**Kick-off: caged mine inspection drone**

Our crews inspect mine headings and stopes for clients, often under roof that nobody should stand beneath. We need a four-rotor drone in a guard cage that a pilot flies by radio while it films and scans the working. We will build 20 a year for our own crews.

**Flight**
- It fits within 750 x 750 mm in plan and 350 mm in height, cage included, and weighs at most 3.2 kg ready to fly.
- It hovers for 10 minutes with its lamps on.
- It flies on our stock packs: six cells, 22.2 V, 6 Ah, 800 g, 155 mm long, 54 to 60 mm wide, 47 to 51 mm high, with an XT90 plug.
- Video and control hold at 100 m in sight and 50 m round a corner.

**What it carries**
- Our laser scanner: 265 g, 65 mm square, 60 mm high, four M3 threads on 48 x 36 mm in its base. It has to see all round.
- A 19 mm camera that swings from straight up to straight down at 60 degrees a second.
- At least 3,000 lumens of light. The workings are dark.

**Rough use**
- It meets a wall at 1 m/s, from any side, without a blade touching anything, and flies on.
- It lands at 1 m/s on loose rock.
- Expect dust and dripping water. We fly only in ventilated, gas-free workings, where ordinary electrical equipment is allowed.

**Service at the portal**
- A pack is changed without tools.
- A motor or a broken part of the cage is changed without soldering.

**Who makes it**

A light-engineering workshop that works metal and buys its plastic pieces in. It cannot cut carbon laminate, and no piece may need its own mould or die.

# The design

## What the mine does to the frame

I size at the 3.2 kg limit.

- **Hover:** 3.2 x 9.81 / 4 = 7.8 N a rotor. I choose rotors that give 15 N at full thrust, 60 N in all, or 1.9 times the limit weight.
- **Wall at 1 m/s:** if the guard gives 10 mm like a spring, the peak deceleration is v²/s = 100 m/s². The 0.8 kg pack then pushes on its stops with 80 N.
- **Roof:** a 2.5 kg drone pressed up at full thrust leans on its cage with 60 - 25 = 35 N.

## Rotors and guard inside 750 mm

| Choice | Taken | Rejected | Why |
|---|---|---|---|
| Propeller | 9 inch | 7 inch | Ideal hover power goes as 1/diameter. At 2.5 kg, about 560 W for the rotors becomes 720 W, and hover drops to about 8 minutes |
| Cage | fixed to the frame | free-turning sphere | The rotors measure 453 + 229 = 682 mm tip to tip across the diagonal; a sphere round that breaks the 350 mm height |
| Side guard | two C-shaped guards | a ring round each rotor | 1.74 m of band at each level against 3.23 m |
| Arm | 16 mm lattice girder | solid 4 mm plate | About 2,140 mm⁴ at mid-arm against 203 mm⁴ |

Motors stand 340 mm apart across and 300 mm fore and aft. Each side guard is two flat rings on 40 mm standoffs, with bumpers at the corners and a pod at mid-side. At blade height the nearest solid things, the housing and a standoff, stand 14 to 15 mm from the blade tips. In plan the rings come within 2.5 mm, but they lie above and below the blades.

The lower ring reaches the arms by flat struts, 8 x 2 mm, and a spoke from each arm's tip. They are thin so that they spring in a blow. The price is a guard that sways; I estimate 23 to 43 Hz, so the flight controller gets a notch at the frequency measured on the first drone, and a slower loop if that isn't enough.

## Rods that bend and come back

Twelve rods close the top and bottom. Each is sprung dry into two sockets; all but the two lower side rods are also tied where they cross. The tightest lower rod has a radius of about 311 mm, so its surface strain is 1.5 / 311 = 0.48 %. A 6061 aluminium rod yields at about 0.40 %, so I buy pultruded carbon rod. It comes cut to length, and the workshop has no laminate to cut. The lower rods take the landings and are 3 mm thick; the upper ones are 2.5 mm. That makes a lower rod (3/2.5)⁴ = 2.1 times as stiff.

The lowest rods stand 54 mm below the battery bay's skids.

## Arms stiff enough for the gyro

Full thrust bends an arm with 15 N x 170 mm = 2.6 N m at its clamp. Strength is easy; stiffness decides. A solid 4 mm plate with 0.1 kg at its end rings at about 47 Hz. The girder should reach 80 to 120 Hz, an estimate to be tested. Hover turns the rotors at about 120 to 140 Hz, so the propellers must be balanced.

The arms are clamped between two plates 10 mm apart. Over 11.25 mm between the plates' middles, the moment becomes a pull or push of 2,560 / 11.25 = 228 N.

## Drives

| Axis | Needed | Available |
|---|---|---|
| Rotor, hover at 3.2 kg | 0.27 x 7.8/15 = 0.14 N m | 0.16 N m rated |
| Rotor, full thrust | 0.27 N m at 11,500 rpm; 25 A at 900 rpm/V | 0.27 N m peak; 30 A motor, 50 A controller channel |
| Camera tilt | about 25 g x 15 mm = 0.004 N m | 0.06 N m rated, 60 deg/s |

The rotors are driven directly, on the motors' own ball bearings. The tilt servo drives one side of the cradle; a bushed shoulder screw carries the other.

## Balancing a heavy pack against the scanner

The pack lies under the frame with its middle 37.5 mm behind centre: 800 x 37.5 = 30,000 g mm. The scanner, 86 mm ahead, gives 22,800, and the camera group, about 60 g at 145 mm, another 8,700. They nearly cancel.

The bay is 64 x 55 mm inside, and foam takes up nearly all the spread in pack size. The scanner stands on four rubber mounts, and the camera hangs from its bracket, so both share the isolation. Spacers of 10 mm lift the mounts: straight on the plate, they would leave the dome's base 6.5 mm below the hood's roof astern and 8 mm below the upper hoop's two sockets. The hood's nose is high enough to cover the lifted scanner. Two crossed hoops guard the dome, 9 mm clear of it, and their legs end above the scanner's corners.

## Light where the air moves

Two three-LED lamps shine through the front bumpers, one spot turns with the camera, and one lights the floor. Together they take 27 W. Their folded cooling plates rely on air drawn in by the rotors and would overheat in still air, so the flight controller switches the lamps on only while the rotors run.

## Making twenty a year

| Pieces | Material | Process | What it asks of the shape |
|---|---|---|---|
| Arms | 7075-T6 | milled from plate | windows with 2.1 mm corners, open to the cutter |
| Centre plates, deck, scanner bracket | 7075-T6, 1 to 2 mm | laser-cut | flat lattices, an eye round each hole |
| Guard rings | 7075-T6, 1 and 2 mm | routed | flat; pockets from one face |
| Lamp and spot plates | 5052-H32, 0.6 mm | laser-cut, folded | two straight bends |
| Scanner hoops | 5052-H32 rod | bent | one radius |
| Heat sink | 6061-T6 | milled | straight fins |
| Covers, pan, bumpers, pods, sockets, holders, camera mount | PA12 | powder printed | walls of 1 mm or more, inserts for M3 threads |
| Pads, liner, cushions, gasket | foam | laser-cut | flat |
| Power and lamp boards | FR4 | etched, reflowed | coated against damp |

7075 serves the frame because the guard's struts need its high yield strength in a blow. The folded plates are 5052, because 7075-T6 cracks at so tight a bend.

Motors, propellers, controllers, computer, radios, scanner, camera, servo, fans and fasteners are bought.

## Leads and order of assembly

Phase leads lie on top of the arms and pass through a plug near each motor. A keyed plug joins the power board in the belly pan to the speed controller, so the pan comes away. Two aerials stand outside the housing at its waist.

1. Clamp the arms between the plates; add motors, lower rings and radio holders.
2. Fit the controllers, then the belly pan with the power board.
3. Fit the deck with the computer, the scanner with the camera, then hood and tail cover.
4. Add standoffs, lower cage, bumpers, pods and upper rings.
5. Fit the propellers, the upper cage, and last the pack.

To change a rod, cut its ties and spring it out. The hood lies under the upper cage, so some rods come out before it does.

## Check against the brief

| Target | Verdict |
|---|---|
| 750 x 750 x 350 mm | To be checked with the larger propellers: 654 x 654 x 293 mm with the 9 inch ones |
| 3.2 kg | To be weighed: specified at 2.5 kg, but a count by pieces comes nearer 2.9 kg |
| 10 min hover | Missed by estimate: 80 % of 133 Wh at 615 W gives 10.4 min at 2.5 kg, but at 2.9 kg the rotors need about 1.25 times the power, which leaves about 8.5 min. For 10 min the pack gives 107 Wh x 6 = 640 W, so the rotors must come down from about 700 W to 585 W: by larger propellers, motors with the torque for them and a lighter frame, to be sized together, since a wider guard weighs more |
| Stock packs | Met: 54 to 60 by 47 to 51 mm fit; a 47 mm pack has 0.3 mm of slack in height and relies on the pads at its ends |
| Radio range | To be tested |
| Scanner sees all round | Missed in part: each of four hoop legs hides 3/40 rad, 4.3 degrees; cage rods add thin shadows. The dome's base stands 3.5 mm above the hood's roof and about 2 mm above the highest hoop socket. Question to the buyer: may the shadows of hoops and rods stay, if the drone turns as it scans? |
| Camera up and down, 60 deg/s | Met: 90 degrees each way |
| 3,000 lm | To be tested: about 3,500 lm expected |
| Wall at 1 m/s | To be tested; 10 mm of give would leave about 5 mm at the blades |
| Landing at 1 m/s | To be tested: 54 mm under the skids, about 10 mm of it lost to sag |
| Dust and drips | To be tested: boards coated, cover seam sealed, motors open |
| Pack without tools | Met: two thumb screws |
| Motor or cage part without soldering | Met: plugs, screws and ties, with plugs already on the spare motors |
| No laminate cutting, moulds or dies | Met: metal is cut, milled or bent, plastic is bought in as prints, and carbon rod comes cut to length |

The aluminium rings weigh more than carbon ones would, which costs hover time. They are therefore part of the frame that must get lighter. The guard's sway stays open until the notch or the slower loop is proved on the first drone. The hood under the cage is the trade-off I accept.

The model that follows doesn't show the changes for hover yet. The drone isn't released until they are made and the buyer has answered on the shadows.

design.py (build123d, millimetres) builds the pieces and their assembly, and ends with product, the parts list, where each made piece names the folder of its shop programs. Its other words: bodies: what moves as one, the first standing still; joins: how the copies of a body hold; joints: a tree, each at 0 in the pose drawn; cables: drawn only; order: each copy with the way it comes from, and how far; show: about six seconds of the product at work; yearly: how many are made in a year; spec: the ratings, loads, sizes and flows of such a product; drives: what moves each axis; tools: tool points with their payload; balances: it walks, flies, swims or balances. Part 1 of 3:

FILE: design.py
"""Caged mine inspection drone: a quadcopter between two side guards, inside a cage of sprung carbon rods."""
import math
from functools import cache

from build123d import *


# Airframe: +x to the right, +y to the nose, z = 0 on top of the arms
QUADRANTS = [(1, 1), (1, -1), (-1, -1), (-1, 1)]  # front right, rear right, rear left, front left
MOTOR_X, MOTOR_Y = 170, 150
WALL, SKIN = 1.2, 1  # printed pieces; covers and bumpers
PLAY = 0.3
M3_CLEAR = 3.2  # plates
M3_LOOSE = 3.4  # printed pieces
M25_CLEAR = 2.7
INSERT_D, INSERT_L, INSERT_HOLE = 4, 4, 6  # M3 heat-set insert
BOSS_D = 9
PILOT_D, SMALL_PILOT_D, FAN_PILOT_D = 1.7, 1.6, 2.3  # for tapping screws 2.2, 2 and 2.9
LEAD_IN = 0.4
CORNER_R = 1.6  # inside corners of the plates
EYE_D = 8.5  # a plate round an M3 bolt

# Arms: lattice girders, a trussed deck on two trussed walls; u runs out along the arm, v across it
ARM_L = math.hypot(MOTOR_X, MOTOR_Y)
ARM_ANGLE = math.degrees(math.atan2(MOTOR_Y, MOTOR_X))
ARM_DEPTH, ARM_SEAT_T = 16, 4
ARM_ROOT_T = 10  # between the centre plates
ARM_ROOT_W, ARM_TIP_W = 44, 28
ARM_TAPER_FROM = 56
CHORD_T, CHORD_ROOT_W, CHORD_TIP_W = 2.5, 6.5, 2  # the deck is as thick as its chords
DIAGONAL_W, BOLTED_DIAGONAL_W, WALL_DIAGONAL_W = 1.6, 4, 1.2
TRUSS_FROM, TRUSS_PITCH, TRUSS_NODES, TRUSS_END = 81, 20, 7, 215
WALL_FROM, WALL_KNEE, WALL_END, WALL_NODES = TRUSS_FROM - TRUSS_PITCH, TRUSS_FROM + 4 * TRUSS_PITCH, TRUSS_END - 1, 8
ARM_PROFILE = [(0, ARM_ROOT_T), (WALL_FROM, ARM_ROOT_T), (TRUSS_FROM, ARM_DEPTH), (WALL_KNEE, ARM_DEPTH), (WALL_END, ARM_SEAT_T), (2 * ARM_L, ARM_SEAT_T)]  # u and depth
ARM_CORNER_R = 2.1
STRUT_BOLT_U, HOLDER_BOLT_U = 171, 131
TIP_BOLT_U, TIP_TAB_W, TIP_TAB_R = ARM_L + 26, 10, 4.5
SEAT_RELIEF = 10
ROOT_SPACER_D, ROOT_FORK_W, ROOT_BAR = 6, 13.5, 1.6

# Centre plates
PLATE_T, LOWER_PLATE_T, PLATE_BAR, PLATE_WAIST = 1.5, 1, 8, 42
FRAME_Z = -ARM_ROOT_T - LOWER_PLATE_T
STACK_PITCH = 30.5  # controller stack, 30.5 x 30.5 M3
ARM_BOLT = (53, 25)
DECK_T, DECK_POST, DECK_BAR = 1.5, 25, 5
DECK_Z = PLATE_T + DECK_POST
DECK_TOP = DECK_Z + DECK_T

# Guard
RING_CENTRE = (MOTOR_X, 176)
RING_IN, RING_OUT, RING_T, TOP_RING_T = 117, 140, 2, 1
RING_END = 116  # degrees round the corner
RING_RIM, RING_FLOOR = 1, 0.7  # pockets under the lower ring
RING_LAND, RING_POCKETS = 19, [(0, 6), (18, 29), (45, 53), (71, 100)]  # they end so far from a side standoff, and at these angles round the corner
POST_R, POST_D, POST_L = 124, 5, 40
CORNER_ANGLE, POST_STEP = 62, 50
SIDE_POST_Y = 58
STRUT_W, STRUT_PAD = 8, 12
SPOKE_U, SPOKE_W = ARM_L + 141, 15  # the strut from the arm's tip widens toward the ring
GUARD_TOP = RING_T + POST_L + TOP_RING_T
BUMPER_IN, BUMPER_OUT, BUMPER_SPAN = 134, 151, 88
BUMPER_TOP_R, BUMPER_FOOT_R = 12, 8
PORT_D, PORT_Z, PORT_STEP, PORTS = 22, 13.5, 12, 6
EAR_D = 11
POD_IN, POD_OUT, POD_L = 8, 33, 132  # from the line of its two standoffs
POD_PORT_D, POD_PORT_Y, POD_PORT_Z = 18, 43, 17
RANGER_X, RANGER_EYES, RANGER_EARS = 20, 17, 43

# Lamps behind the three foremost holes of each front bumper
LAMP_ANGLE, LAMP_R, LAMP_PITCH = 18, 132, 31.2
LAMP_BOARD_L, LAMP_BOARD_LOW, LAMP_BOARD_HIGH = 80, -8, 17
LAMP_WIRE, LAMP_POLES = (15.6, 13), 4.2  # the middle of the two pads for the leads, and their pitch; plus lies at the lower x
LAMP_BOARD_T, LAMP_PLATE_T, LAMP_CORNER_R = 0.8, 0.6, 3
LAMP_FIN_H, LAMP_FIN_LAND, LAMP_BEND_R = 9, 0.5, 0.6  # the plates' fins, and the flat between a board's edge and the bend
PCB_T = 1.6

# Spot lamps: one turns with the camera, round its lens, and one lights the floor for the flow sensor
SPOT_L, SPOT_LOW, SPOT_PITCH, SPOT_SCREWS, SPOT_HOLE = 56, -11, 42, 25, 16
SPOT_WIRE = (0, 13)
SPOT_Y, FLOOR_SPOT_Y, FLOOR_SPOT_GAP = 15.5, 107, 3  # ahead of the tilt axis; under the nose, clear of the pan

# Cage: the angle of the sockets, and the lean, rise and weave of the slanting rods; an outer rod rises more than an inner one by the weave
ROD_D, ROD_PLAY, ROD_SEAT = {"upper": 2.5, "lower": 3}, 0.2, 16
CAGES = {"upper": (32, 33, 136, 5.1), "lower": (39, 23, 137, 5.8)}
SKID = (34, 158)  # lean and rise of the lower side rods, which pass under the crossings
SOCKET_PAD_D, SOCKET_PAD_T, SOCKET_TO = 14, 4, 30
SOCKET_ROOT, SOCKET_MOUTH = 3, 1.2  # the wall round the rod's line
PEG_AT, PEG_D, PEG_HOLE, HEEL_D = 9, 4, 4.2, 7  # a peg under the heel sets each socket's heading

# Housing. Rows: y, half width, top of the wall, then x and z of the shoulder and of the roof's edge
RIM_Z = -18
HOOD_ROWS = [
    (123, 36, 34, 31, 55, 20, 59),
    (98, 52, 28, 40, 58, 24, 63),
    (64, 76, 22, 60, 52, 27, 63),
    (53, 76, 22, 60, 52, 27, 65),
    (32, 60, 37, 42, 57, 26, 66),
    (-40, 60, 37, 42, 57, 26, 65),
    (-71, 60, 37, 42, 57, 26, 64),
    (-78, 60, 29, 41, 56, 26, 63),
]
HOOD_EDGE_R = 9
NOSE_Y, SEAM_Y, WAIST = HOOD_ROWS[0][0], HOOD_ROWS[-1][0], HOOD_ROWS[-1][1]
SCOOP = [(57, 14, 12, -36, 6), (68, 46, 21, -44, 11)]  # z, then y and half width at its front and at its back
TAIL_HALF, TAIL_END, TAIL_TOP, TAIL_KNEE, TAIL_SLOPE, TAIL_R = 41, -167, 62, -90, 15, 12
HAUNCH_Z, HAUNCH_SLOPE, HAUNCH_FALL, HAUNCH_TAPER, HAUNCH_L = 12, 62, 24, 8, 60
SCALLOP_R = 131  # room for the rear propellers
VENT_D, VENT_PITCH, VENT_STEP, VENT_ROWS = 2.8, 4.4, 3.4, [1, 3, 6, 6, 5, 3, 1]  # holes in each row
VENT_Y, VENT_Z = -85, 20.5
DISPLAY_AT, DISPLAY_W, DISPLAY_L = 27, 30, 46  # down the slope from the knee
HOOD_BOSSES, TAIL_BOSSES = [(53, 88), (55, 4)], [(44, -100), (23, -162)]
LIP_T, LIP_H = 1, 3
GUTTER_L, SEAL_W, SEAL_T, SEAL_GAP = 5, 3, 2, 1.4  # the hood laps under the tail cover with a foam strip, free and squeezed
PAN_Z = RIM_Z - SKIN
INLET_Y, INLET_H, GRILLE_SLOT, GRILLE_PITCH = 72, 5, 3, 4
DRAINS, DRAIN_L, DRAIN_W = [(37, -84), (42, -84), (47, -84), (36, -110)], 16, 3
ANTENNA_Y, ANTENNA_Z, ANTENNA_L = -12, -8, 57
SMA_D, SMA_FLATS, SMA_NUT_H, SMA_L = 6.35, 8, 1.6, 9.5  # SMA, 1/4-36
JACK_X, JACK_SEAT, JACK_SLOT = WAIST - SKIN - PLAY - WALL, 13, 10

# Battery, six cells, and its bay, which takes packs of 54 to 60 by 47 to 51 between foam
BATTERY_W, BATTERY_L, BATTERY_H, BATTERY_FRONT = 56, 155, 49, 40
BAY_W, BAY_H, BAY_END, BAY_FLOOR, BAY_R = 64, 55, -134, 1.4, 3
PAD_W, PAD_H, PAD_T, PAD_GAP, PAD_Z = 44, 22, 10, 7.5, -50  # a foam pad at each end, free and squeezed
LINER_W, LINER_T, SILL_L = 48, 2, 6
CUSHION_L, CUSHION_TOP, CUSHION_H, CUSHION_T, CUSHION_Y = 30, 6, 5.7, 10, (22, -107)
SKID_W, SKID_H, SKID_PITCH = 1.6, 3, 24
PACK_END, BAY_FRONT = BATTERY_FRONT - BATTERY_L, BATTERY_FRONT + PAD_GAP
BAY_Z = PAN_Z - BAY_H / 2
DOOR_T, DOOR_FLOOR, DOOR_DEPTH = 2.5, 1.6, PACK_END - PAD_GAP - BAY_END
DOOR_GAP = 2.2  # the door passes under the heads of the cover screws
DOOR_SCREWS = [(-37.5, -20), (37.5, 8)]  # from the middle of the bay; unequal, so that the door fits one way only
BAND_L = 6
XT_W, XT_H, XT_POLES, XT_LEGS, XT_HOLE = 20.8, 10.6, 10.9, 24.6, 3.8  # XT90PW board socket; its legs stand so far from its mouth
BALANCE_PLUG = (27, -232, -9)

# Laser scanner
SCANNER_Y, SCANNER_W, SCANNER_BOX, SCANNER_NECK, DOME_R, SCANNER_H = 86, 65, 18, 56, 23, 60
SCANNER_HOLES = (48, 36)
DAMPER_D, DAMPER_L, DAMPERS = 8, 20, [(38, 68), (38, 100)]
BRACKET_T, BRACKET_BAR = 2, 6
DAMPER_Z = PLATE_T + ARM_ROOT_T  # on spacers like those at the arms' roots, so that the dome sees over the hood
BRACKET_Z = DAMPER_Z + DAMPER_L
SCANNER_Z = BRACKET_Z + BRACKET_T
GASKET_T, GASKET_GAP = 4, 2.8  # the foam ring, free and squeezed
COLLAR_D, COLLAR_Z = 60, SCANNER_Z + SCANNER_BOX + GASKET_GAP
HOOP_R, HOOP_D, HOOP_Z, HOOP_LEGS = 40, 3, 64, (8.5, 8.5)
HOOP_STEP = HOOP_D + 0.2

# Tilting camera
TILT_Y, TILT_Z, TILT_RANGE = 150, -3, 90
CAMERA_W, CAMERA_SCREW_Y = 19, 7  # 19 mm body, M2 side screws, M12 lens
CRADLE_HALF, CRADLE_H, PIVOT_X, LEAD_TIE_Y = 13.5, 23, -18, -5.5
HORN_X, HORN_SCREW = 12.5, 12
SERVO_X = 27.8  # underside of its ears
SERVO_L, SERVO_W, SERVO_UP, SERVO_DOWN, SERVO_OFFSET, SERVO_EAR_T, SERVO_HOLES = 22.8, 12.2, 6.8, 15.9, 5.3, 2.5, 27.8
SPLINE_D = 4.8  # 21 teeth
BUSH_D = 5.5
LEFT_CHEEK, RIGHT_CHEEK = (-22.2, -19), (21.3, SERVO_X - SERVO_EAR_T)
HANGER_L, HANGER_STUD, FOOT_T, SWAY = 30, 6, 5, 2  # the fork hangs under the scanner, and sways with it on the dampers
FOOT_Z = BRACKET_Z - HANGER_L
NOSE_NOTCH, NOSE_LEADS = SCANNER_HOLES[0] + EYE_D + 2 * SWAY, [(0, 9), (26.5, 5)]  # width; x and width of the leads' slots

# Motor 2812 and propeller 9 x 4.5
MOTOR_D, MOTOR_H, MOTOR_PCD, MOTOR_STUD = 35, 27, 19, 14  # foot: four M3 on 19 mm; M5 shaft
STATOR_D, STATOR_L, STATOR_Z, SLOTS, POLES = 28, 12, 9, 12, 14
MOTOR_TUBE, MOTOR_BEARINGS = 12, (2, 18)  # two 684
PROP_R, PROP_PITCH, HUB_H = 114.5, 114, 7
BLADE_ROWS = [(5, 10, 4.5), (17, 14, 3), (35, 23, 2.2), (60, 25, 1.8), (85, 20, 1.4), (105, 13, 1), (PROP_R, 5, 0.7)]  # radius, chord, thickness

# Electronics
GROMMET_H, GROMMET_GAP, NUT_H = 4, 3.5, 2.4  # the grommets free and squeezed
ESC_Z = PLATE_T + NUT_H + GROMMET_GAP
FC_Z = ESC_Z + PCB_T + GROMMET_GAP
ESC_W, FC_W = 44, 37
COMPUTER_W, COMPUTER_L, COMPUTER_HOLES, COMPUTER_Y = 55, 40, (48, 33), -59  # compute module, 55 x 40
SPACER_L, MODULE_GAP, MODULE_T = 3, 1.5, 1.2
COMPUTER_Z = DECK_TOP + SPACER_L
MODULE_H = PCB_T + MODULE_GAP + MODULE_T
GH_W, GH_L, GH_H = 8.3, 7, 4.3  # JST-GH locking socket with its plug, four poles
COMPUTER_PORTS = {"scanner": (-14, 1), "flight controller": (-4.7, 1), "video": (4.7, 1), "camera": (14, 1), "fan": (-12, -1), "display": (0, -1), "supply": (12, -1)}  # x, and ahead or astern
CHIP_W, CHIP_H, THERMAL_PAD_T = 15, 1.5, 2  # the pad is squeezed by a quarter
SINK_Z = COMPUTER_Z + MODULE_H + SPACER_L
SINK_BASE, SINK_H, FIN_T, FIN_GAP, FINS, FAN_POST = 1.5, 7, 1.4, 3.6, 7, 6
FAN_W, FAN_T, FAN_HOLES, FAN_BORE, FAN_HUB, FAN_STRUT = 30, 10, 24, 27.6, 16, 1.8  # 30 mm fan
FAN_SCREW_R = FAN_HOLES / math.sqrt(2)
VIDEO_Y, VIDEO_W, VIDEO_H = ARM_BOLT[1] - STACK_PITCH / 2, 38, 11
FLOW_AT, FLOW_EARS = (-34, 74), 30
POWER_W, POWER_Y, POWER_Z, POWER_FRONT, POWER_BACK, POWER_EDGE = 68, -112, -13, 36, -43, 4
XT_Z = POWER_Z + PCB_T + XT_H / 2
POWER_POLES, POLE_HOLE = 12, 3.6  # 12 AWG wire
POWER_PLUGS = {"battery": (0, TAIL_END + XT_LEGS - POWER_Y), "drive": (0, 30), "controller": (25, 19), "range sensors": (20, 5), "servo": (28.5, 5),
               "scanner": (20, -5.5), "video": (28.5, -5.5), "left lamp": (20, -16.5), "right lamp": (28.5, -16.5),
               "floor lamp": (20, -27), "camera lamp": (28.5, -27), "computer": (20, -37.5)}
DRIVE_PLUG_Y, DRIVE_PLUG_W, DRIVE_PLUG_L, DRIVE_PLUG_H = -47, 15, 36, 7.5  # HXT 4 mm keyed plugs, mated

# Radio sticks beside the rear arms
RADIO_W, RADIO_H, RADIO_V, RADIO_Z, RADIO_FROM, RADIO_TO, LIGHT_L = 14, 12, 28, -11, 110, 166, 15
HOLDER_L, HOLDER_EAR_T, HOLDER_STRAP_W, RADIO_PLAY = 30, 2, 22, 0.5
HOLDER_U = (STRUT_BOLT_U + HOLDER_BOLT_U) / 2

# Leads on the arms
TIE_U, TIE_W, TIE_T, LEAD_Z, LEAD_PITCH, PHASE_D, SHEATH_D = 111, 2.5, 1, 5.2, 2.5, 2.2, 2.4
MR30_U, MR30_L, MR30_W, MR30_H, MR30_PITCH = 194, 20, 13, 5.2, 3.5  # MR30 plug and socket, mated

UP, DOWN = (Align.CENTER, Align.CENTER, Align.MIN), (Align.CENTER, Align.CENTER, Align.MAX)


def polar(radius, angle, centre=(0, 0)):
    return centre[0] + radius * math.cos(math.radians(angle)), centre[1] + radius * math.sin(math.radians(angle))


def on_arm(u, v=0):
    """A place on the front right arm."""
    return polar(v, ARM_ANGLE + 90, polar(u, ARM_ANGLE))


def arm_half(u):
    return (ARM_ROOT_W + (ARM_TIP_W - ARM_ROOT_W) * (u - ARM_TAPER_FROM) / (ARM_L - ARM_TAPER_FROM)) / 2


def arm_inside(u):
    """Half the width between the arm's walls."""
    return arm_half(u) - CHORD_ROOT_W - (CHORD_TIP_W - CHORD_ROOT_W) * (u - ARM_TAPER_FROM) / (TRUSS_END - ARM_TAPER_FROM)


def arm_depth(u):
    return next(d0 + (d1 - d0) * (u - u0) / (u1 - u0) for (u0, d0), (u1, d1) in zip(ARM_PROFILE, ARM_PROFILE[1:]) if u <= u1)


def arm_place(x, y):
    """u and v of a place on the front right arm."""
    return polar(math.hypot(x, y), math.degrees(math.atan2(y, x)) - ARM_ANGLE)


def four(x, y):
    return [(sx * x, sy * y) for sx, sy in QUADRANTS]


def both_sides(places):
    return [(side * x, y) for x, y in places for side in (1, -1)]


def mirrored(half):
    """A closed outline from its right half."""
    return [*half, *[(-x, y) for x, y in reversed(half)]]


def facing(x, y, z, way):
    """A place whose z axis points that way: a screw's head, a nut's top."""
    return Plane((x, y, z), z_dir=way).location


@cache
def seat(diameter, depth):
    """A blind hole with a lead-in, from z = 0 downward."""
    radius = diameter / 2
    with BuildPart() as hole:
        with BuildSketch(Plane.XZ):
            Polygon((0, 0), (0, -depth), (radius, -depth), (radius, -LEAD_IN), (radius + LEAD_IN, 0), align=None)
        revolve(axis=Axis.Z)
    return hole.part


def link(a, b, width):
    """A strip with round ends from a to b, to be added to the open sketch."""
    return Pos((a[0] + b[0]) / 2, (a[1] + b[1]) / 2) * SlotCenterToCenter(math.dist(a, b), width, rotation=math.degrees(math.atan2(b[1] - a[1], b[0] - a[0])), mode=Mode.PRIVATE)


def sharp_corners(sketch):
    def way(edge, corner):
        return edge % (0 if (edge @ 0 - corner).length < 1e-4 else 1)

    found = []
    for vertex in sketch.vertices():
        corner = Vector(vertex)
        ways = [way(e, corner) for e in sketch.edges() if min((e @ 0 - corner).length, (e @ 1 - corner).length) < 1e-4]
        if len(ways) == 2 and ways[0].cross(ways[1]).length > 0.02:
            found.append(vertex)
    return found


def inset_corners(points, insets):
    """The corners of an anticlockwise outline whose sides are each moved inward by their own amount."""
    sides = [(Vector(a), (Vector(b) - Vector(a)).normalized(), d) for a, b, d in zip(points, [*points[1:], points[0]], insets)]
    corners = []
    for (_, before, d0), (corner, after, d1) in zip([sides[-1], *sides], sides):
        turn = before.cross(after).Z
        moved = corner + ((after * d0 - before * d1) / turn if abs(turn) > 1e-6 else Vector(-after.Y, after.X) * d1)
        corners.append((moved.X, moved.Y))
    return corners


END_POST, CORNER_POST, MID_POST = (polar(POST_R, CORNER_ANGLE + k * POST_STEP, RING_CENTRE) for k in (1, 0, -1))
SIDE_POST = (RING_CENTRE[0] + POST_R, SIDE_POST_Y)
GUARD_POSTS = [(x, side * y) for x, y in (END_POST, CORNER_POST, MID_POST, SIDE_POST) for side in (1, -1)]
STACK_HOLES = four(STACK_PITCH / 2, STACK_PITCH / 2)
ROOT_BOLTS = [(u, side * v) for u, v in [arm_place(*ARM_BOLT)] for side in (1, -1)]  # alike on both sides, so that one arm serves all four corners
PAN_SCREW = on_arm(*ROOT_BOLTS[1])
DECK_BOLTS = [(HOLDER_BOLT_U, 0), (STRUT_BOLT_U, 0)]
CLAMP_HOLES = [*STACK_HOLES, *four(*ARM_BOLT), *four(*PAN_SCREW)]
MOTOR_HOLES = [polar(MOTOR_PCD / 2, 45 + 90 * k, (ARM_L, 0)) for k in range(4)]
COMPUTER_SCREWS = [(x, COMPUTER_Y + y) for x, y in four(COMPUTER_HOLES[0] / 2, COMPUTER_HOLES[1] / 2)]
VIDEO_SCREWS = [(x, VIDEO_Y + y) for x, y in STACK_HOLES]
POWER_HOLES = both_sides([(POWER_W / 2 - POWER_EDGE, y) for y in (POWER_FRONT - POWER_EDGE, POWER_BACK + POWER_EDGE)])
POWER_SCREWS = [(x, POWER_Y + y) for x, y in POWER_HOLES]
SCANNER_SCREWS = four(SCANNER_HOLES[0] / 2, SCANNER_HOLES[1] / 2)
HANGERS, SCANNER_REAR = (both_sides([(SCANNER_HOLES[0] / 2, SCANNER_Y + side * SCANNER_HOLES[1] / 2)]) for side in (1, -1))


# ---------------------------------------------------------------- plates of the frame

def rounded(window, radius=CORNER_R):
    """A window with its corners as a cutter leaves them."""
    return offset(offset(window, -radius, mode=Mode.PRIVATE), radius, mode=Mode.PRIVATE)


def truss_bays(nodes):
    """The triangles of a zigzag, anticlockwise: each one's corners, as u and side, and its edges."""
    bays = [nodes[k:k + 3][::-nodes[k + 1][1]] for k in range(len(nodes) - 2)]
    return [(corners, list(zip(corners, [*corners[1:], corners[0]]))) for corners in bays]


def root_outline():
    heel = arm_place(*STACK_HOLES[0])[0] - ROOT_SPACER_D / 2
    return [(heel, -ROOT_FORK_W / 2), (ARM_TAPER_FROM, -ARM_ROOT_W / 2), (ARM_TAPER_FROM, ARM_ROOT_W / 2), (heel, ROOT_FORK_W / 2)]


def root_bay(crossbar):
    return inset_corners(root_outline(), [ROOT_BAR, crossbar / 2, ROOT_BAR, 1.5 * ROOT_SPACER_D])


def deck_windows():
    nodes = [(ARM_TAPER_FROM, -1), (ARM_TAPER_FROM, 1), *[(TRUSS_FROM + k * TRUSS_PITCH, -(-1) ** k) for k in range(TRUSS_NODES)], (TRUSS_END, 1), (TRUSS_END, -1)]
    with BuildSketch() as windows:
        Polygon(*root_bay(DIAGONAL_W), align=None)
        for corners, edges in truss_bays(nodes):
            bars = [0 if a[1] == b[1] else (BOLTED_DIAGONAL_W if ((a[0] + b[0]) / 2, 0) in DECK_BOLTS else DIAGONAL_W) / 2 for a, b in edges]
            Polygon(*inset_corners([(u, side * arm_inside(u)) for u, side in corners], bars), align=None)
        with Locations(*ROOT_BOLTS, *DECK_BOLTS):
            Circle(EYE_D / 2, mode=Mode.SUBTRACT)
    return [rounded(window, ARM_CORNER_R) for window in windows.faces()]


def wall_windows():
    """Seen from the side, as u and z."""
    windows = []
    for corners, edges in truss_bays([(WALL_FROM + k * TRUSS_PITCH, (-1) ** k) for k in range(WALL_NODES)]):
        with BuildSketch() as window:
            bay = [(u, -CHORD_T if side > 0 else CHORD_T - arm_depth(u)) for u, side in corners]
            Polygon(*inset_corners(bay, [0 if a[1] == b[1] else WALL_DIAGONAL_W / 2 for a, b in edges]), align=None)
        windows.append(rounded(window.face(), ARM_CORNER_R))
    return windows


def arm_channel():
    """The room between the walls, under the deck."""
    start, end = ARM_TAPER_FROM, TRUSS_END - DIAGONAL_W / 2
    with BuildSketch() as channel:
        Polygon(*root_bay(0), align=None)
        Polygon(*[(u, side * arm_inside(u)) for u, side in ((start, -1), (end, -1), (end, 1), (start, 1))], align=None)
        with Locations(*ROOT_BOLTS):
            Circle(EYE_D / 2, mode=Mode.SUBTRACT)
    return rounded(channel.face(), ARM_CORNER_R)


@cache
def make_arm():
    """Its x is u, and z = 0 is its top. Its root forks round a spacer of the controller stack, so that it draws out once its own two bolts are gone."""
    root, (spacer_u, spacer_v) = root_outline(), arm_place(*STACK_HOLES[0])
    from_above, from_aside, channel = deck_windows(), wall_windows(), arm_channel()
    with BuildPart() as arm:
        with BuildSketch() as plan:
            Polygon(*root[:2], (ARM_L, -ARM_TIP_W / 2), (ARM_L, ARM_TIP_W / 2), *root[2:], align=None)
            with Locations((ARM_L, 0)):
                Circle(ARM_TIP_W / 2)
            add(link((ARM_L, 0), (TIP_BOLT_U, 0), TIP_TAB_W))
            fillet(plan.vertices().sort_by_distance((ARM_L + ARM_TIP_W / 2, 0))[:2], TIP_TAB_R)
            add(link((0, 0), (spacer_u, 0), ROOT_SPACER_D + PLAY + 2 * abs(spacer_v)), mode=Mode.SUBTRACT)
            fillet(plan.vertices().sort_by_distance((0, 0))[:4], 0.8)
            add(from_above, mode=Mode.SUBTRACT)
        extrude(amount=ARM_DEPTH, dir=(0, 0, -1))
        with BuildSketch(Plane.XZ):
            Polygon((0, 0), *[(u, -depth) for u, depth in ARM_PROFILE], (ARM_PROFILE[-1][0], 0), align=None)
            add(from_aside, mode=Mode.SUBTRACT)
        extrude(amount=ARM_ROOT_W, both=True, mode=Mode.INTERSECT)
        extrude(Pos(0, 0, -CHORD_T) * channel, amount=ARM_DEPTH, dir=(0, 0, -1), mode=Mode.SUBTRACT)
        with Locations(*ROOT_BOLTS, *DECK_BOLTS, *MOTOR_HOLES, (TIP_BOLT_U, 0)):
            Hole(M3_CLEAR / 2)
        with Locations((ARM_L, 0)):
            Hole(SEAT_RELIEF / 2)
    return arm.part


def ring_plan():
    """The C-shaped band of the right guard."""
    x, y = RING_CENTRE
    with BuildSketch() as band:
        with BuildLine():
            for radius in (RING_IN, RING_OUT):
                Line((x + radius, -y), (x + radius, y))
                CenterArc((x, y), radius, 0, RING_END)
                CenterArc((x, -y), radius, 0, -RING_END)
            for side in (1, -1):
                Line(*(polar(radius, side * RING_END, (x, side * y)) for radius in (RING_IN, RING_OUT)))
        make_face()
        fillet(sharp_corners(band), 6)
    return band.sketch


def ring_pockets():
    """They leave the full thickness at each standoff, under the pod, and where the spoke arrives."""
    (x, y), middle, width = RING_CENTRE, (RING_IN + RING_OUT) / 2, RING_OUT - RING_IN - 2 * RING_RIM
    with BuildSketch() as pockets:
        for start, end in RING_POCKETS:
            with BuildLine(mode=Mode.PRIVATE) as way:
                CenterArc(RING_CENTRE, middle, start, end - start)
                if not start:
                    Line((x + middle, SIDE_POST_Y + RING_LAND), (x + middle, y))
            SlotArc(way.wire(), width)
        mirror(about=Plane.XZ)
    return pockets.sketch


def peg_holes(level):
    """Under the heels of the sockets on the right guard."""
    heels = [(Rot(0, 0, turn) * end * Pos(-PEG_AT, 0)).position for kind in BOWS for turn in (0, 180) for end in cage(level)[kind].sockets]
    return [(heel.X, heel.Y if level == "upper" else -heel.Y) for heel in heels if heel.X > 0]


@cache
def make_upper_ring():
    band, pegs = ring_plan(), peg_holes("upper")
    with BuildPart() as ring:
        extrude(band, amount=TOP_RING_T, dir=(0, 0, 1))
        with Locations(*GUARD_POSTS):
            Hole(M3_CLEAR / 2)
        with Locations(*pegs):
            Hole(PEG_HOLE / 2)
    return ring.part


@cache
def make_lower_ring():
    node, tip = on_arm(STRUT_BOLT_U), on_arm(TIP_BOLT_U)
    band, pockets, pegs = ring_plan(), ring_pockets(), peg_holes("lower")
    with BuildPart() as ring:
        with BuildSketch() as plan:
            for post in (SIDE_POST, END_POST):
                add(link(node, post, STRUT_W))
            Polygon(on_arm(TIP_BOLT_U, -STRUT_W / 2), on_arm(SPOKE_U, -SPOKE_W / 2), on_arm(SPOKE_U, SPOKE_W / 2), on_arm(TIP_BOLT_U, STRUT_W / 2), align=None)
            with Locations(node, tip):
                Circle(STRUT_PAD / 2)
            mirror(about=Plane.XZ)
            add(band)
            fillet(sharp_corners(plan), 2)
        extrude(amount=RING_T, dir=(0, 0, 1))
        extrude(pockets, amount=RING_T - RING_FLOOR, dir=(0, 0, 1), mode=Mode.SUBTRACT)
        with Locations(*GUARD_POSTS, *[(x, side * y) for x, y in (node, tip) for side in (1, -1)]):
            Hole(M3_CLEAR / 2)
        with Locations(*pegs):
            Hole(PEG_HOLE / 2)
    return ring.part


def lattice(bars, width, holes, thickness):
    """A flat piece, alike on both sides: bars from hole to hole, and an eye round each hole. Holes: diameter, eye, places."""
    with BuildPart() as plate:
        with BuildSketch() as plan:
            for run in bars:
                add([link((side * a[0], a[1]), (side * b[0], b[1]), width) for a, b in zip(run, run[1:]) for side in (1, -1)])
            for _, eye, places in holes:
                with Locations(*places):
                    Circle(eye / 2)
        outline = plan.face().outer_wire()
        with BuildSketch():
            add(offset(offset(Face(outline), CORNER_R, mode=Mode.PRIVATE), -CORNER_R, mode=Mode.PRIVATE))
            add([rounded(Face(window)) for window in plan.face().inner_wires()], mode=Mode.SUBTRACT)
        extrude(amount=thickness)
        for diameter, _, places in holes:
            with Locations(*places):
                Hole(diameter / 2)
    return plate.part


def centre_bars():
    """A belt through the arms' bolts, and two spokes from each corner of the stack."""
    half = [[(0, PAN_SCREW[1]), PAN_SCREW, ARM_BOLT, (PLATE_WAIST, 13), (PLATE_WAIST, 0)], [ARM_BOLT, STACK_HOLES[0], PAN_SCREW], [(0, STACK_PITCH / 2), STACK_HOLES[0], (STACK_PITCH / 2, 0)]]
    return [[(x, side * y) for x, y in run] for run in half for side in (1, -1)]


@cache
def make_lower_plate():
    return lattice(centre_bars(), PLATE_BAR, [(M3_CLEAR, PLATE_BAR, CLAMP_HOLES)], LOWER_PLATE_T)


@cache
def make_upper_plate():
    nose = [PAN_SCREW, DAMPERS[1], (DAMPERS[1][0], PAN_SCREW[1] - 7)]
    return lattice([*centre_bars(), nose], PLATE_BAR, [(M3_CLEAR, PLATE_BAR, [*CLAMP_HOLES, *both_sides(DAMPERS)])], PLATE_T)


@cache
def make_deck():
    front, rear = VIDEO_SCREWS[:2]
    post = (ARM_BOLT[0], -ARM_BOLT[1])
    bars = [[ARM_BOLT, (0, ARM_BOLT[1])], [front, rear, (0, rear[1])], [rear, post, COMPUTER_SCREWS[0]], [rear, *COMPUTER_SCREWS[:2]]]
    return lattice(bars, DECK_BAR, [(M3_CLEAR, EYE_D, [*four(*ARM_BOLT), *VIDEO_SCREWS]), (M25_CLEAR, EYE_D - 1, COMPUTER_SCREWS)], DECK_T)


# ---------------------------------------------------------------- guard and cage

def bumper_section(inner, outer, wall):
    """The D that bumpers and pods share, as radius and height."""
    with BuildSketch() as section:
        with Locations((inner - wall, wall)):
            Rectangle(outer - inner, POST_L - 2 * wall, align=(Align.MIN, Align.MIN))
        foot, top = section.vertices().group_by(Axis.X)[-1].sort_by(Axis.Y)
        fillet(top, BUMPER_TOP_R - wall)
        fillet(section.vertices().group_by(Axis.X)[-1].sort_by(Axis.Y)[0], BUMPER_FOOT_R - wall)
    return section.sketch


def guard_ears(links):
    """Ears that lie against both rings, and whose eyes go over the standoffs."""
    with BuildPart() as ears:
        with BuildSketch(Plane.XY, Plane.XY.offset(POST_L - SKIN)):
            for root, eye in links:
                add(link(root, eye, EAR_D))
            with Locations(*[eye for _, eye in links]):
                Circle(POST_D / 2 + PLAY, mode=Mode.SUBTRACT)
        extrude(amount=SKIN)
    return ears.part


def bumper(lamp_seats):
    outside, inside = (bumper_section(BUMPER_IN, BUMPER_OUT, wall) for wall in (0, SKIN))
    ears = guard_ears([(polar(BUMPER_IN + 1, k * (BUMPER_SPAN / 2 - 3)), polar(POST_R, k * POST_STEP)) for k in (-1, 0, 1)])
    start = Plane.XZ.rotated((0, 0, -BUMPER_SPAN / 2))
    with BuildPart() as shell:
        with BuildSketch(start):
            add(outside)
            add(inside, mode=Mode.SUBTRACT)
        revolve(axis=Axis.Z, revolution_arc=BUMPER_SPAN)
        with BuildSketch(*[Plane((*polar(BUMPER_IN, a), PORT_Z), z_dir=polar(1, a)) for a in [(k - (PORTS - 1) / 2) * PORT_STEP for k in range(PORTS)]]):
            Circle(PORT_D / 2)
        extrude(amount=BUMPER_OUT - BUMPER_IN + 1, mode=Mode.SUBTRACT)
        add(ears)
        for angle in lamp_seats:
            with Locations(Plane((*polar(LAMP_R, angle), PORT_Z), x_dir=polar(1, angle + 90), z_dir=polar(1, angle))), GridLocations(LAMP_PITCH, 0, 2, 1):
                Cylinder(2.5, BUMPER_OUT - LAMP_R - 1.3, align=UP)
                Cylinder(PILOT_D / 2, 9, align=UP, mode=Mode.SUBTRACT)
    return shell.part


@cache
def make_rear_bumper():
    return bumper([])


@cache
def make_front_bumper():
    return bumper([LAMP_ANGLE, -LAMP_ANGLE])


@cache
def make_side_pod():
    outside, inside = (bumper_section(POD_IN, POD_OUT, wall) for wall in (0, SKIN))
    ears = guard_ears([((POD_IN + 4, y), (0, y)) for y in (SIDE_POST_Y, -SIDE_POST_Y)])
    with BuildPart() as pod:
        with BuildSketch(Plane.XZ):
            add(outside)
            add(inside, mode=Mode.SUBTRACT)
        extrude(amount=POD_L / 2, both=True)
        add(ears)
        with Locations(Plane((RANGER_X, 0, POD_PORT_Z), x_dir=(0, 1, 0), z_dir=(1, 0, 0))):
            for pitch, diameter in ((2 * POD_PORT_Y, POD_PORT_D), (RANGER_EYES, 11)):
                with GridLocations(pitch, 0, 2, 1):
                    Cylinder(diameter / 2, POD_OUT, align=UP, mode=Mode.SUBTRACT)
            with GridLocations(RANGER_EARS, 0, 2, 1):
                Cylinder(3, POD_OUT - RANGER_X - SKIN / 2, align=UP)
                Cylinder(PILOT_D / 2, 8, align=UP, mode=Mode.SUBTRACT)
    return pod.part


BOWS = ("inner", "outer", "side")


class Bow:
    """A rod sprung between two standoffs: straight in its sockets, an arc between them, in a plane that leans inward."""

    def __init__(self, start, end, slope, lean, rise):
        self.ends = Vector(start), Vector(end)
        middle, along = (self.ends[0] + self.ends[1]) / 2, (self.ends[1] - self.ends[0]).normalized()
        inward = along.cross(Vector(0, 0, 1))
        inward *= -math.copysign(1, inward.dot(middle))
        up = Vector(0, 0, math.cos(math.radians(lean))) + inward * math.sin(math.radians(lean))
        self.plane = Plane(middle, x_dir=along, z_dir=along.cross(up))
        half, angle = math.dist(start, end) / 2, math.asin(math.sin(math.radians(slope)) / math.cos(math.radians(lean)))
        radius = (half * math.tan(angle) - rise) / (1 / math.cos(angle) - 1)
        self.foot = (half - ROD_SEAT * math.cos(angle), ROD_SEAT * math.sin(angle))
        self.knee = (radius * math.sin(angle), rise - radius * (1 - math.cos(angle)))
        self.crown = (0, rise)
        ways = [up * math.sin(angle) + along * (side * math.cos(angle)) for side in (1, -1)]
        self.sockets = [Pos(p) * Rot(0, 0, math.degrees(math.atan2(w.Y, w.X))) for p, w in zip(self.ends, ways)]

    def path(self):
        with BuildLine() as line:
            Line((-self.foot[0], self.foot[1]), (-self.knee[0], self.knee[1]))
            ThreePointArc((-self.knee[0], self.knee[1]), self.crown, self.knee)
            Line(self.knee, self.foot)
        return line.wire()

    def placed(self, turn=0):
        return Rot(0, 0, turn) * self.plane.location * self.path()


def crossing(outer, inner):
    """Where two rods pass each other: a point and a direction on each."""
    _, a, b = outer.distance_to_with_closest_points(inner)
    return [(a, outer.tangent_at(a)), (b, inner.tangent_at(b))]


@cache
def cage(level):
    """The three bows of one half of the cage, over z = 0, and the crossings at its nose and at its right side."""
    slope, lean, rise, weave = CAGES[level]
    outer = Bow((-SIDE_POST[0], -SIDE_POST[1]), END_POST, slope, lean, rise + weave / 2)
    inner = Bow((SIDE_POST[0], -SIDE_POST[1]), (-END_POST[0], END_POST[1]), slope, lean, rise - weave / 2)
    nose, flank = crossing(outer.placed(), inner.placed()), crossing(outer.placed(180), inner.placed())
    crown = flank[0][0] + (flank[0][0] - flank[1][0]).normalized() * (ROD_D[level] + 0.1)
    reach = CORNER_POST[0] - crown.X
    if level == "upper":  # the side rod lies in the same tie
        shape, flank = (math.degrees(math.atan2(reach, crown.Z)), math.hypot(reach, crown.Z)), [(crown, Vector(0, 1, 0)), *flank]
    else:
        shape = SKID
    side = Bow((CORNER_POST[0], -CORNER_POST[1]), CORNER_POST, slope, *shape)
    return {"outer": outer, "inner": inner, "side": side, "end": nose, "flank": flank}


def tie_plane(level, kind):
    """At a crossing: x through the pile of rods, z along the way that they share."""
    points, ways = zip(*cage(level)[kind])
    pile = (points[0] - points[-1]).normalized()
    along = ways[0] if len(ways) > 2 else ways[0] + ways[1] * math.copysign(1, ways[0].dot(ways[1]))
    return Plane((points[0] + points[-1]) / 2, x_dir=pile, z_dir=along - pile * along.dot(pile))


@cache
def make_rod(level, kind):
    path = cage(level)[kind].path()
    with BuildPart() as rod:
        with BuildSketch(Plane(path @ 0, z_dir=path % 0)):
            Circle(ROD_D[level] / 2)
        sweep(path=path)
    return rod.part


@cache
def make_crossing_tie(level, kind):
    rods, radius, along = cage(level)[kind], ROD_D[level] / 2, tie_plane(level, kind).z_dir
    slant = max(math.acos(min(abs(way.dot(along)), 1)) for _, way in rods)
    height, width = (rods[0][0] - rods[-1][0]).length + 2 * radius + 0.1, (2 * radius + TIE_W * math.sin(slant)) / math.cos(slant) + 0.2
    with BuildPart() as tie:
        with BuildSketch():
            RectangleRounded(height + 2 * TIE_T, width + 2 * TIE_T, radius + TIE_T)
            RectangleRounded(height, width, radius, mode=Mode.SUBTRACT)
        extrude(amount=TIE_W / 2, both=True)
        with Locations((-height / 2 - 2.3, 0)):  # its head lies inside the cage
            Box(3.6, 5, 4.7)
    return tie.part


def rod_socket(level):
    """The rod stands dry in it, and its own spring keeps it home."""
    slope, radius = CAGES[level][0], ROD_D[level] / 2
    bore = seat(ROD_D[level] + ROD_PLAY, SOCKET_TO - ROD_SEAT)
    tangent = 90 + math.degrees(math.asin((SOCKET_PAD_D - HEEL_D) / 2 / PEG_AT))
    with BuildPart() as socket:
        with BuildSketch():
            with BuildLine():
                pad, heel = CenterArc((0, 0), SOCKET_PAD_D / 2, -tangent, 2 * tangent), CenterArc((-PEG_AT, 0), HEEL_D / 2, tangent, 360 - 2 * tangent)
                Line(pad @ 1, heel @ 0)
                Line(heel @ 1, pad @ 0)
            make_face()
        extrude(amount=SOCKET_PAD_T, dir=(0, 0, 1))
        fillet(socket.edges().group_by(Axis.Z)[-1], 1.5)
        with Locations(Rot(0, 90 - slope, 0)):
            Cone(radius + SOCKET_ROOT, radius + SOCKET_MOUTH, SOCKET_TO, align=UP)
            with Locations((0, 0, SOCKET_TO)):
                add(bore, mode=Mode.SUBTRACT)
        split(bisect_by=Plane.XY)
        with Locations((-PEG_AT, 0)):
            Cylinder(PEG_D / 2, TOP_RING_T if level == "upper" else RING_T - 0.2, align=DOWN)
        chamfer(socket.edges().group_by(Axis.Z)[0], 0.2)
        with Locations((0, 0, SOCKET_PAD_T)):
            Cylinder(3.1, SOCKET_TO, align=UP, mode=Mode.SUBTRACT)
        Hole(M3_LOOSE / 2)
    return socket.part


@cache
def make_upper_socket():
    return rod_socket("upper")


@cache
def make_lower_socket():
    return rod_socket("lower")


@cache
def make_radio_holder():
    """Its ear is bolted under the arm's deck, at z = 0; a ribbed strap passes under the wall to the sleeve."""
    pitch, riser, middle = STRUT_BOLT_U - HOLDER_BOLT_U, arm_inside(STRUT_BOLT_U) - PLAY, RADIO_Z + CHORD_T
    floor = middle - (RADIO_H + RADIO_PLAY) / 2 - WALL
    with BuildPart() as holder:
        with BuildSketch(Plane.YZ), Locations((RADIO_V, middle)):
            RectangleRounded(RADIO_W + RADIO_PLAY + 2 * WALL, RADIO_H + RADIO_PLAY + 2 * WALL, 2 + WALL)
            RectangleRounded(RADIO_W + RADIO_PLAY, RADIO_H + RADIO_PLAY, 2, mode=Mode.SUBTRACT)
        extrude(amount=HOLDER_L / 2, both=True)
        chamfer([e for face in holder.faces().filter_by(Axis.X) for e in face.inner_wires()[0].edges()], LEAD_IN)
        with BuildSketch():
            Polygon(*mirrored([(pitch / 2 + 5, -5), (pitch / 2 + 5, 5), (HOLDER_STRAP_W / 2, riser)]), align=None)
            with GridLocations(pitch, 0, 2, 1):
                Circle(M3_LOOSE / 2, mode=Mode.SUBTRACT)
        extrude(amount=-HOLDER_EAR_T)
        with BuildSketch(Plane.YZ):
            Polygon((riser - HOLDER_EAR_T, 0), (riser - HOLDER_EAR_T, floor), (RADIO_V, floor), (RADIO_V, floor + HOLDER_EAR_T), (riser, floor + HOLDER_EAR_T), (riser, 0), align=None)
        extrude(amount=HOLDER_STRAP_W / 2, both=True)
        with BuildSketch(Plane.YZ):
            Polygon((-5, -HOLDER_EAR_T), (riser - HOLDER_EAR_T, floor), (riser - HOLDER_EAR_T, -HOLDER_EAR_T), align=None)
        extrude(amount=HOLDER_EAR_T / 2, both=True)
        with BuildSketch(Plane.YZ), Locations((RADIO_V, middle)):
            RectangleRounded(RADIO_W + RADIO_PLAY, RADIO_H + RADIO_PLAY, 2)
        extrude(amount=pitch, both=True, mode=Mode.SUBTRACT)
    return holder.part


# ---------------------------------------------------------------- housing

def hood_plan(inset):
    """Half width and y of each row of the hood."""
    outline = mirrored([(row[1], row[0]) for row in reversed(HOOD_ROWS)])
    return inset_corners(outline, [inset] * len(outline))[:len(HOOD_ROWS)][::-1]


@cache
def hood_body(wall):
    with BuildPart() as body:
        for (half, y), (_, width, eave, *roof) in zip(hood_plan(wall), HOOD_ROWS):
            outline = mirrored([(width, RIM_Z), (width, eave), roof[:2], roof[2:]])
            side, slant = width - half, wall * 1.15
            with BuildSketch(Plane.XZ.offset(-y)) as row:
                Polygon(*inset_corners(outline, [side, max(side, slant), slant, slant, slant, max(side, slant), side, -wall]), align=None)
                fillet([v for v in row.vertices() if v.Y > 0], HOOD_EDGE_R - wall)
        loft(ruled=True)
    return body.part


@cache
def tail_body(wall):
    """The tail, with a haunch on each side that carries the hood's shoulder down to the vents."""
    front = SEAM_Y - PLAY + 2 * wall
    low = TAIL_TOP - (TAIL_KNEE - TAIL_END) * math.tan(math.radians(TAIL_SLOPE))
    side = [(TAIL_END, RIM_Z), (SEAM_Y, RIM_Z), (SEAM_Y, TAIL_TOP), (TAIL_KNEE, TAIL_TOP), (TAIL_END, low)]
    with BuildPart() as haunches:
        for y in (front, SEAM_Y - HAUNCH_L):
            foot = WAIST + (y - SEAM_Y) * math.tan(math.radians(HAUNCH_TAPER))
            slope = [(x, HAUNCH_Z + (WAIST - x) * math.tan(math.radians(HAUNCH_SLOPE)) + (y - SEAM_Y) * math.tan(math.radians(HAUNCH_FALL))) for x in (foot, TAIL_HALF - 5)]
            with BuildSketch(Plane.XZ.offset(-y)):
                Polygon(*inset_corners(mirrored([(foot, RIM_Z), *slope]), [wall] * 5 + [-wall]), align=None)
        loft(ruled=True)
        with Locations((MOTOR_X, -MOTOR_Y), (-MOTOR_X, -MOTOR_Y)):
            Cylinder(SCALLOP_R + wall, 4 * TAIL_TOP, rotation=(0, 0, 270), mode=Mode.SUBTRACT)
    with BuildPart() as body:
        with BuildSketch(Plane.YZ) as profile:
            Polygon(*inset_corners(side, [-wall, SEAM_Y - front, wall, wall, wall]), align=None)
            fillet(profile.vertices().sort_by_distance((TAIL_KNEE, TAIL_TOP))[0], 30 - wall)
        extrude(amount=TAIL_HALF - wall, both=True)
        flat = [e for face in (body.faces().sort_by(Axis.Z)[0], body.faces().sort_by(Axis.Y)[-1]) for e in face.edges()]
        fillet([e for e in body.edges() if e not in flat and (abs(e.center().X) > 1 or e.center().Y < TAIL_END + 5)], TAIL_R - wall)
        add(haunches.part)
    return body.part


def seam_band(outer, inner, front, back):
    """A band under the tail cover's front edge, between two depths under its outside; it ends over the rear arms."""
    outside, inside = tail_body(outer), tail_body(inner)
    with BuildPart() as band:
        with Locations((0, (front + back) / 2, PLATE_T)):
            Box(3 * WAIST, front - back, 2 * TAIL_TOP, align=UP)
        add(outside, mode=Mode.INTERSECT)
        add(inside, mode=Mode.SUBTRACT)
    return band.part


@cache
def make_seam_seal():
    return seam_band(SKIN + SEAL_GAP - SEAL_T, SKIN + SEAL_GAP, SEAM_Y - 2 * PLAY, SEAM_Y - 2 * PLAY - SEAL_W)


def scoop_body(wall):
    with BuildPart() as scoop:
        for (z, front, wide, back, narrow), drop in zip(SCOOP, (wall, 0)):
            with BuildSketch(Plane.XY.offset(z - drop)) as level:
                Polygon(*mirrored([(narrow + wall, back - wall), (wide + wall, front + (3 * wall if not drop else wall))]), align=None)
                fillet(level.vertices(), 3 + wall)
        loft(ruled=True)
    return scoop.part


def arm_notches(grow):
    """Where the four arms pass the housing's wall, in plan."""
    with BuildSketch() as notches:
        Polygon(*[on_arm(u, side * (arm_half(u) + grow)) for u, side in ((ARM_TAPER_FROM, -1), (120, -1), (120, 1), (ARM_TAPER_FROM, 1))], align=None)
        mirror(about=Plane.XZ)
        mirror(about=Plane.YZ)
    return notches.sketch


def wall_slots():
    """Where the arms' walls pass the pan's rim, in plan; they are as wide as the root, so that an arm draws out."""
    inner, outer = arm_inside(120) - PLAY, ARM_ROOT_W / 2 + PLAY
    with BuildSketch() as slots:
        for side in (1, -1):
            Polygon(*[on_arm(u, side * v) for u, v in ((WALL_FROM, inner), (120, inner), (120, outer), (WALL_FROM, outer))][::side], align=None)
        mirror(about=Plane.XZ)
        mirror(about=Plane.YZ)
    return slots.sketch


def cover_bosses(places, body):
    hole = Rot(180, 0, 0) * seat(INSERT_D, INSERT_HOLE)
    with BuildPart() as bosses:
        with Locations(*[(x, y, RIM_Z) for x, y in both_sides(places)]):
            Cylinder(BOSS_D / 2 + 0.5, INSERT_HOLE + 3, align=UP)
            add(hole, mode=Mode.SUBTRACT)
        add(body, mode=Mode.INTERSECT)
    return bosses.part


HOOP_TURNS = (45, 135)
JACKS = [Plane((side * JACK_X, ANTENNA_Y, ANTENNA_Z), x_dir=(0, 0, 1), z_dir=(side, 0, 0)) for side in (1, -1)]
DISPLAY_PLANE = Plane(origin=(0, *polar(DISPLAY_AT, 180 + TAIL_SLOPE, (TAIL_KNEE, TAIL_TOP))), x_dir=(1, 0, 0), z_dir=(0, *polar(1, 90 + TAIL_SLOPE)))

@cache
def make_hood():
    skin, room, arch = hood_body(0), hood_body(SKIN), tail_body(2 * SKIN + SEAL_GAP)
    scoop, scoop_wall, notches, bosses = scoop_body(0), scoop_body(SKIN), arm_notches(2 * PLAY), cover_bosses(HOOD_BOSSES, hood_body(SKIN / 2))
    gutter = [seam_band(SKIN + SEAL_GAP, 2 * SKIN + SEAL_GAP, SEAM_Y + SKIN / 2, SEAM_Y - GUTTER_L),
              seam_band(SKIN + 2 * PLAY, SKIN + SEAL_GAP, SEAM_Y - GUTTER_L + SKIN, SEAM_Y - GUTTER_L)]
    with BuildPart() as hollow:
        add(room)
        add(scoop_wall, mode=Mode.SUBTRACT)
        with Locations((0, SCANNER_Y, COLLAR_Z)):  # the collar that presses the scanner's gasket
            Cylinder(SCANNER_W / 2, 30, align=UP, mode=Mode.SUBTRACT)
    with BuildPart() as hood:
        add(skin)
        add([hollow.part, arch, scoop], mode=Mode.SUBTRACT)
        add(gutter)
        with Locations((0, SCANNER_Y, COLLAR_Z - 5)):
            Cylinder(COLLAR_D / 2, 40, align=UP, mode=Mode.SUBTRACT)
        for k, turn in enumerate(HOOP_TURNS):
            for leg, angle, foot in zip(HOOP_LEGS, (turn, turn + 180), (COLLAR_Z - 1, HOOP_Z - 10.5)):
                floor = HOOP_Z + k * HOOP_STEP - leg
                with Locations(polar(HOOP_R, angle, (0, SCANNER_Y))):
                    with Locations((0, 0, foot)):
                        Cylinder(3.5, floor + 9 - foot, align=UP)
                    with Locations((0, 0, floor)):
                        Cylinder(HOOP_D / 2 + 0.2, 20, align=UP, mode=Mode.SUBTRACT)
        add(bosses)
        extrude(Pos(0, 0, 0.5) * notches, amount=RIM_Z - 2, mode=Mode.SUBTRACT)
        with BuildSketch(*[Plane((*place, 0), x_dir=(-place[1], place[0], 0), z_dir=place) for place in four(*on_arm(60))]):
            RectangleRounded(18, 2 * LEAD_Z + 5, 4)  # the leads' way over each arm
        extrude(amount=60, mode=Mode.SUBTRACT)
        with Locations((0, NOSE_Y, FOOT_Z + SWAY)):
            Box(NOSE_NOTCH, 8, 30, align=DOWN, mode=Mode.SUBTRACT)
        with BuildSketch(*JACKS):  # it lifts off the aerials, which stay on the pan
            SlotCenterPoint((RIM_Z, 0), (0, 0), JACK_SLOT)
        extrude(amount=5, mode=Mode.SUBTRACT)
        with Locations((0, ANTENNA_Y - JACK_SLOT, FRAME_Z), (0, SEAM_Y, PLAY)):  # no narrow tabs are left beside the rear arms
            Box(3 * WAIST, 2 * JACK_SLOT, -RIM_Z + 1, align=DOWN, mode=Mode.SUBTRACT)
    return hood.part


@cache
def make_tail_cover():
    skin, room, notches, bosses = tail_body(0), tail_body(SKIN), arm_notches(2 * PLAY), cover_bosses(TAIL_BOSSES, tail_body(SKIN / 2))
    vents = [(VENT_Y - (k + row % 2 / 2) * VENT_PITCH, VENT_Z + row * VENT_STEP) for row, count in enumerate(VENT_ROWS) for k in range(count)]
    with BuildPart() as cover:
        add(skin)
        add(room, mode=Mode.SUBTRACT)
        with BuildSketch(Plane.YZ), Locations(*vents):
            Circle(VENT_D / 2)
        extrude(amount=WAIST, both=True, mode=Mode.SUBTRACT)
        with BuildSketch(DISPLAY_PLANE):
            RectangleRounded(DISPLAY_W, DISPLAY_L, 3)
        extrude(amount=5, both=True, mode=Mode.SUBTRACT)
        add(bosses)
        extrude(Pos(0, 0, 0.5) * notches, amount=RIM_Z - 2, mode=Mode.SUBTRACT)
        with Locations((0, TAIL_END, XT_Z + XT_H / 2 + 2 * PLAY)):
            Box(XT_W + 4 * PLAY, 8, 30, align=DOWN, mode=Mode.SUBTRACT)
    return cover.part


def pan_plan(inset):
    with BuildSketch() as plan:
        taper = HAUNCH_L * math.tan(math.radians(HAUNCH_TAPER))
        Polygon(*mirrored([(WAIST - inset - taper, SEAM_Y - HAUNCH_L), (WAIST - inset, SEAM_Y), *hood_plan(inset)[-2::-1]]), align=None)
        with Locations((MOTOR_X, -MOTOR_Y), (-MOTOR_X, -MOTOR_Y)):
            Circle(SCALLOP_R + inset, mode=Mode.SUBTRACT)
        with Locations((0, TAIL_END / 2)):
            RectangleRounded(2 * (TAIL_HALF - inset), -TAIL_END - 2 * inset, TAIL_R - inset)
    return plan.sketch


def bay_section(sides, floor, top=0):
    """The bay's section about its middle, grown by so much."""
    with BuildSketch() as section:
        with Locations((0, BAY_H / 2 + top)):
            Rectangle(BAY_W + 2 * sides, BAY_H + floor + top, align=(Align.CENTER, Align.MAX))
        fillet(section.vertices().group_by(Axis.Y)[0], BAY_R + sides)
    return section.sketch


BAY_MOUTH = Plane((0, BAY_END, BAY_Z), x_dir=(-1, 0, 0), z_dir=(0, 1, 0))


def battery_bay():
    """Closed below, on three skids; its sides are open to cool the pack, and for the fingers that push it out."""
    shell, band, room = (BAY_MOUTH * bay_section(*grow) for grow in ((WALL, BAY_FLOOR), (2 * WALL, BAY_FLOOR + WALL), (0, 0)))
    length, middle, floor = BAY_FRONT - BAY_END, (BAY_FRONT + BAY_END) / 2, PAN_Z - BAY_H
    hole = seat(INSERT_D, INSERT_HOLE + 3)
    with BuildPart() as bay:
        extrude(shell, amount=length + WALL, dir=(0, 1, 0))
        extrude(band, amount=BAND_L, dir=(0, 1, 0))  # stiffens the mouth
        with Locations(BAY_MOUTH), Locations(*DOOR_SCREWS):
            Cylinder(BOSS_D / 2, INSERT_HOLE + 5, align=UP)
            add(Rot(180, 0, 0) * hole, mode=Mode.SUBTRACT)
        with BuildSketch(*[Plane.YZ.offset(k * SKID_PITCH) for k in (-1, 0, 1)]), Locations((middle, floor - BAY_FLOOR)):
            Trapezoid(length, SKID_H, 30, rotation=180, align=(Align.CENTER, Align.MIN))
        extrude(amount=SKID_W / 2, both=True)
        extrude(room, amount=length, dir=(0, 1, 0), mode=Mode.SUBTRACT)
        mouth = bay.edges().filter_by_position(Axis.Y, BAY_END - 0.1, BAY_END + 0.1).filter_by_position(Axis.X, -BAY_W / 2 - 0.1, BAY_W / 2 + 0.1)
        chamfer(mouth.filter_by_position(Axis.Z, floor - 0.1, PAN_Z - 1), LEAD_IN)
        with BuildSketch(Plane.YZ):  # a ramp up to the liner
            Polygon((PACK_END - 1 - SILL_L, floor), (PACK_END - 1, floor), (PACK_END - 1, floor + LINER_T), align=None)
        extrude(amount=LINER_W / 2, both=True)
        with BuildSketch(Plane.YZ), Locations((sum(CUSHION_Y) / 2, BAY_Z)), GridLocations(52, 0, 2, 1):
            RectangleRounded(44, 32, 12)
        extrude(amount=BAY_W, both=True, mode=Mode.SUBTRACT)
    return bay.part


def air_inlet():
    """The inlet fan's seat on the pan's floor."""
    with BuildPart() as inlet:
        with BuildSketch():
            Circle(FAN_W / 2)
            with GridLocations(FAN_HOLES, FAN_HOLES, 2, 2):
                Circle(3)
            Circle(FAN_BORE / 2, mode=Mode.SUBTRACT)
        extrude(amount=INLET_H)
    return inlet.part


INLET_SCREWS = [(side * FAN_HOLES / 2, INLET_Y + side * FAN_HOLES / 2) for side in (1, -1)]
FLOW_SCREWS = [(FLOW_AT[0], FLOW_AT[1] + side * FLOW_EARS / 2) for side in (1, -1)]
FLOOR_SPOT_SCREWS = both_sides([(SPOT_SCREWS / 2, FLOOR_SPOT_Y)])
